**Hand-over after customer visit: 2U perforated panel for 19-inch racks**

The customer fits out server and network rooms. Their racks have unused 2U spaces that must be closed without shutting off the cooling air. They want a perforated panel that hides the wiring and keeps fingers and dropped screws out.

**Volume and price.** 3,000 a year, in batches of a few hundred. Works cost should stay under €8 each.

**The rack (EIA-310 / IEC 60297).**
- Panel 482.6 mm wide and 88.1 mm high, in a space 88.9 mm high
- Posts 450 mm apart, plated
- Fixing centres 465.1 mm across and 76.2 mm upward
- The rack's own M6 screws and cage nuts are used. On older racks the nuts sit up to 1.5 mm off sideways.
- Cables start 15 mm behind the front of the posts.

**In use.**
- Air for 300 W of equipment at a 15 K rise; the fans can spare 5 Pa.
- Nothing 4 mm thick or more may pass through.
- People steady themselves on the panel. A 100 N push with the palm at the middle may bend it 2 mm at most, and it must spring back flat.
- One technician fits or removes it from the aisle with a screwdriver, the rack running and the neighbours in place. It should weigh under 500 g, because one hand holds it while the first screw is started.
- Less than 0.1 ohm to the rack once screwed on.
- Panels are often stacked, and the customer wants no plain band at the joints.
- Black, for dry indoor rooms.

**Who makes it.** Our usual sheet-metal shop, on the machines it has. The volume pays for a small tool, but not for a dedicated die as wide as the panel. There is nobody to spare for joining work.

---

**Air through, screws out**

I start with the air, because it decides how much of the face can be metal. Carrying off 300 W at a 15 K rise takes 300 / (1.2 × 1,005 × 15) = 0.0166 m³/s, or 17 l/s. For sharp-edged holes with a discharge coefficient of 0.62, the loss is about 1.56 v² in pascals. The allowance of 5 Pa therefore permits 1.8 m/s and asks for at least 9,300 mm² of opening.

The 4 mm limit sets the width of each opening. Long slots lying along the panel would need fewer strokes, but they cut the path by which a push on the face reaches its long edges. Slots 20 mm long with 1.12 mm bridges leave 5% of the metal along a line of slots. Round holes of 3.3 mm at a pitch of 6.25 mm leave 47% along a row, and 25% along the closest diagonal. I take the round holes.

The rows are 3.125 mm apart and staggered by half a pitch, which makes a square lattice turned 45 degrees. Neighbouring hole centres are 4.42 mm apart on the diagonal, so the narrowest web is 1.12 mm. The field is 44% open as punched. A 0.07 mm coat on the rims brings the holes to 3.16 mm and the field to 40%. The 27 rows of 66 on the face then give 1,782 × 7.84 = 14,000 mm². The air moves at 1.2 m/s and loses about 2 Pa.

**A cover that springs back**

The simplest panel is a flat sheet. At 2.5 mm thick, a solid one with fully clamped ends already sags 100 × 450³ / (192 × 206,000 × 115) = 2.0 mm under the palm, and the holes make that worse. Even with the holes it weighs 530 g. Thinner sheet sags more and thicker sheet weighs more, so a flat steel panel fails at any thickness. Aluminium, with a third of the stiffness, would need at least 3.6 mm, too thick to punch with webs of about 1 mm. A stiffener fixed behind would cover holes and need joining, and the shop has no labour for that.

So I fold the long edges back into flanges, which makes a shallow channel from one sheet of 1.2 mm. Overall depth is 13 mm, so the flanges reach 11.8 mm behind the posts' front face, clear of the cables at 15 mm.

The weakest section runs through a line of holes that also cuts both folds. About 40 mm of face and 9.2 mm of each flange remain there, with a second moment of about 1,080 mm⁴. Taken as a beam on simple supports, the moment is 100 × 450 / 4 = 11,250 N·mm. The flange tips see 11,250 × 9.9 / 1,080 = 103 MPa, and the beam sags 0.85 mm. The face also sinks between its flanges, so I estimate 1.4 mm in all under a full palm. At 11 mm overall depth the second moment falls to about 670 mm⁴ and the beam's share grows to 1.4 mm. With the same 0.55 mm from the face that makes 1.9 mm, too close to the limit.

Aluminium of the same thickness has a third of the stiffness, and the beam's share alone becomes 2.5 mm. Thicker sheet would leave the webs too narrow to punch. Stainless steel would cost more and gain nothing in a dry room. Mild steel under black powder does the job and keeps the price down. I choose S235 over the ordinary drawing grade, DC01, whose yield can be counted on only from 140 MPa, because I expect about 150 MPa in the middle webs under the palm.

**Punching 1,914 holes**

To leave no plain band where panels meet, the lattice runs on round the corners. The outermost of the 27 face rows reaches 0.9 mm into each fold. One further row on each side lies across the fold and runs 1.4 mm into the flange. That makes 29 rows and 1,914 holes.

A laser at half a second a hole would spend 16 minutes on each panel, which the price can't carry. A full-width die is ruled out. A turret punch with one cluster tool of 11 pins in a row needs 174 strokes, six to a row. A seventh group of 11 would make the field 481 mm long, more than the 440 mm flanges, so 66 columns it is.

The turned lattice suits this tool. Pins in one row leave 2.95 mm between holes, so no stroke cuts both sides of a 1.12 mm web. That web is 0.93 of the sheet thickness, just under the usual one. In 1.5 mm sheet it would be 0.75, which this turret won't take. Punching alternate rows in two passes limits bowing. The show face lies upward, so the burr ends up at the back.

The press brake then makes two bends toward the burr, with an inside radius of 1.2 mm. Each flange ends beside an ear that stays flat, and the bend would tear the ear there. A relief 1.2 mm wide separates them, and its round end reaches 0.6 mm past the start of the fold.

**Against the posts**

The ears are the solid ends of the same sheet, and their backs stop against the posts. The folds measure 87.6 mm over the outside, 0.25 mm inside the ears at top and bottom, so the ears set the height. The 440 mm flanges leave about 5 mm to each post, and the panel draws straight out once the screws are off.

The four fixing holes are lying slots of 10.3 × 6.8 mm, or 10.16 × 6.66 mm when coated. An M6 screw can move 2.1 mm each way sideways. Above and below each pair, 2.55 mm of metal remains to the ear's edge, about two thicknesses.

Paint would insulate the panel from the rack. The back of each ear is therefore taped off for 19 mm from its end. Only 16.3 mm of ear lies on the post, so no paint edge holds it away.

**From sheet to rack**

There is nothing to join. The shop punches holes, slots and outline, levels and deburrs the blank, folds one flange and then the other, phosphates, tapes the lands, powder coats, cures and pulls the tape. On site the cage nuts go in, the panel is offered up, and four screws are started, centred and tightened. Screws and nuts belong to the rack, so I buy no parts.

**What holds and what is still open**

- Rack fit: met. Coated height is 88.24 mm in 88.9 mm; width and fixing centres follow the standard.
- Sideways error of 1.5 mm: met, with 2.1 mm.
- Cables at 15 mm: met, at 11.9 mm with the coat and under 14 mm during the push.
- Air: about 2 Pa against 5 Pa by calculation; to be tested.
- Nothing of 4 mm passes: met. No vent is wider than 3.3 mm, even at the folds.
- Mass under 500 g: met, at about 335 g.
- No plain band at the joints: met; the holes run round both long edges.
- Removal from the aisle: met, with a screwdriver and about 12 mm of straight pull.
- Black, for dry rooms: met by the powder coat.
- Hiding the wiring: to be judged on a rack, since 40% of the field is open.
- Bend under 2 mm: to be tested. I estimate 1.4 mm under a palm and 1.8 mm if the push lands on a 30 mm patch.
- Springs back flat: to be tested. The relief roots are the weak spot, at an estimated 235 to 240 MPa, right at yield. A 30 mm patch also takes the hole rims past yield. Yielding at such small spots should leave no visible bend. If the push test shows one, the sheet must change to a stronger cold-rolled grade, such as HC340LA with at least 340 MPa; both spots and the punching then have to be worked out again for it, and the push tested again. A knee or a 250 N lean would bend the panel for good; whether it must survive that is still a question for the customer.
- Under 0.1 ohm: to be tested on plated posts. Painted posts need a toothed washer at the land.
- Under €8: not costed; I still need the shop's price for a batch. One piece, mild steel, one small cluster tool and no joining serve it. Levelling and deburring depend on the operator, since the panel is too long to tumble.

design.py (build123d, millimetres) builds the pieces and their assembly, and ends with product, the parts list, where each made piece names the folder of its shop programs. Its other words: bodies: what moves as one, the first standing still; order: each copy with the way it comes from, and how far; stands: false if it is held, hung or bolted down; mounted: what a wall, door or bench holds; part_of: the larger machine; yearly: how many are made in a year; spec: the ratings, loads, sizes and flows of such a product; tools: tool points with their payload.

FILE: design.py
from math import asin, cos, pi, sin

from build123d import *


# Rack face: EIA-310 / IEC 60297, 2U, slots for M6 screws
RACK_UNIT = 44.45
WIDTH = 482.6
HEIGHT = 2 * RACK_UNIT - 0.8
SLOT_SPAN_X, SLOT_SPAN_Y = 465.1, 76.2
SLOT_LENGTH, SLOT_WIDTH = 10.3, 6.8
CORNER_RADIUS = 2
EARTH_LAND = 19  # the back of each ear is free of paint this far from its end, to bond it to the post

# Flanges: they pass the 450 between the rack's posts
FLANGE_LENGTH = 440
CHANNEL_HEIGHT = 87.6  # over the folds, a small step inside the ears
THICKNESS = 1.2  # in S235 the webs between the vents spring back from a palm's push
DEPTH = 13
BEND_RADIUS = THICKNESS  # inside
K_FACTOR = 0.38
FLANGE_FLAT = DEPTH - THICKNESS - BEND_RADIUS
FOLD_START = CHANNEL_HEIGHT / 2 - THICKNESS - BEND_RADIUS
FOLD_CENTRE = (0, FOLD_START, -BEND_RADIUS)
BEND_ALLOWANCE = (BEND_RADIUS + K_FACTOR * THICKNESS) * pi / 2
FOLD_END = FOLD_START + BEND_ALLOWANCE  # in the flat blank

# Bend reliefs: only their round ends reach past the folds
RELIEF_LENGTH, RELIEF_WIDTH = 5, THICKNESS  # the brake would tear the ears without them
RELIEF_SPAN_X = FLANGE_LENGTH + RELIEF_WIDTH
RELIEF_SPAN_Y = 2 * FOLD_START + RELIEF_LENGTH - RELIEF_WIDTH

# Vents: one even lattice in the flat blank, whose last two rows on each side run into the fold
VENT_DIAMETER = 3.3  # as punched; once coated, the field is 40% open
VENT_COLUMNS, VENT_ROWS = 66, 29
VENT_PITCH = 6.25
ROW_PITCH = VENT_PITCH / 2
STAGGER = VENT_PITCH / 4  # rows lie to the right and to the left in turn
ROWS = [(STAGGER * (-1) ** row, ROW_PITCH * (row - VENT_ROWS // 2)) for row in range(VENT_ROWS)]  # their middles
EDGE_ROW, FOLD_ROW = ROWS[-2:]


def columns():
    """The places of the vents along one row."""
    return GridLocations(VENT_PITCH, 0, VENT_COLUMNS, 1)


def fold_vent(x, y):
    """The part of a vent, punched at x, y in the flat blank, that the upper fold wraps round its radius."""
    radius, tip = VENT_DIAMETER / 2, 0.99  # the last section lies just inside the hole's rim
    first, last = asin(max((FOLD_START - y) / radius, -tip)), asin(min((FOLD_END - y) / radius, tip))
    with BuildPart() as vent:
        for share in 0, 0.25, 0.5, 0.75, 1:
            angle = first + share * (last - first)
            folded = 90 * (y + radius * sin(angle) - FOLD_START) / BEND_ALLOWANCE
            with BuildSketch(Location(FOLD_CENTRE, (90 - folded, 0, 0))):
                with Locations((x, BEND_RADIUS + THICKNESS / 2)):
                    Rectangle(VENT_DIAMETER * cos(angle), THICKNESS + BEND_RADIUS)
        loft()
    return vent.part


def make_panel():
    """The backs of the ears lie on z = 0; the show face looks toward +z."""
    fold_vents = [fold_vent(*EDGE_ROW), fold_vent(*FOLD_ROW)]
    with BuildPart() as panel:
        # Upper fold, with the vents that run into it
        with BuildSketch(Plane.XZ.offset(-FOLD_START)):
            Rectangle(FLANGE_LENGTH, THICKNESS, align=(Align.CENTER, Align.MIN))
        revolve(axis=Axis(FOLD_CENTRE, (-1, 0, 0)), revolution_arc=90)
        with columns():
            add(fold_vents, mode=Mode.SUBTRACT)

        # Upper flange, into which the last row runs on; the lower one is its mirror image
        with BuildSketch(Plane.XZ.offset(-CHANNEL_HEIGHT / 2)) as flange:
            with Locations((0, -BEND_RADIUS)):
                Rectangle(FLANGE_LENGTH, FLANGE_FLAT, align=(Align.CENTER, Align.MAX))
                with Locations((STAGGER, FOLD_END - FOLD_ROW[1])), columns():
                    Circle(VENT_DIAMETER / 2, mode=Mode.SUBTRACT)
            fillet(flange.vertices().group_by(Axis.Y)[0], CORNER_RADIUS)
        extrude(amount=THICKNESS)
        mirror(about=Plane.XZ)

        # Face and ears, with the fixing slots, the reliefs and the row of vents along each fold
        with BuildSketch(mode=Mode.PRIVATE) as front:
            RectangleRounded(WIDTH, HEIGHT, CORNER_RADIUS)
            Rectangle(FLANGE_LENGTH, HEIGHT, mode=Mode.SUBTRACT)
            Rectangle(FLANGE_LENGTH, 2 * FOLD_START)
            with GridLocations(SLOT_SPAN_X, SLOT_SPAN_Y, 2, 2):
                SlotOverall(SLOT_LENGTH, SLOT_WIDTH, mode=Mode.SUBTRACT)
            with GridLocations(RELIEF_SPAN_X, RELIEF_SPAN_Y, 2, 2):
                SlotOverall(RELIEF_LENGTH, RELIEF_WIDTH, rotation=90, mode=Mode.SUBTRACT)
            with Locations(ROWS[1], EDGE_ROW), columns():
                Circle(VENT_DIAMETER / 2, mode=Mode.SUBTRACT)

        # Vent field between those two rows
        with Locations(ROWS[2:-2]), columns() as places:
            field = [Wire.make_circle(VENT_DIAMETER / 2, Plane(place)) for place in places]
        extrude(Face(front.face().outer_wire(), front.face().inner_wires() + field), THICKNESS, dir=(0, 0, 1))
    return panel.part


if __name__ == "__main__":
    panel = make_panel()
    assembly = Compound(children=[
        Location((0, 0, HEIGHT / 2), (90, 0, 0)) * panel,  # Panel-1
    ])

product = {
    "name": "2U perforated 19-inch rack panel",
    "yearly": 3000,
    "pieces": {"Panel": {"folder": "panel", "material": "mild steel S235", "finish": "black paint"}},  # cold-rolled, powder coated
    "bodies": {"panel": ["Panel-1"]},
    "order": [{"put": ["Panel-1"]}],
    "stands": False,
    "mounted": ["Panel-1"],  # by its ears alone, under the rack's four M6 screws
    "part_of": "19-inch rack",
    "spec": {
        "size": [WIDTH, DEPTH, HEIGHT],
        "grams": 335,
        "mates": [["Panel-1", "rack 19 2U"]],
        "swap": {"pull": [0, -1, 0], "grip": "Panel-1", "tools": True},  # the rack's four screws are undone first
        "air": {"in": [0, -1, 0], "watts": 300, "rise": 15},  # the heat of the equipment behind it
        "loads": [{"on": "Panel-1", "newtons": 100, "way": [0, 1, 0], "at": [0, -THICKNESS, HEIGHT / 2]}],  # a palm's push
    },
}
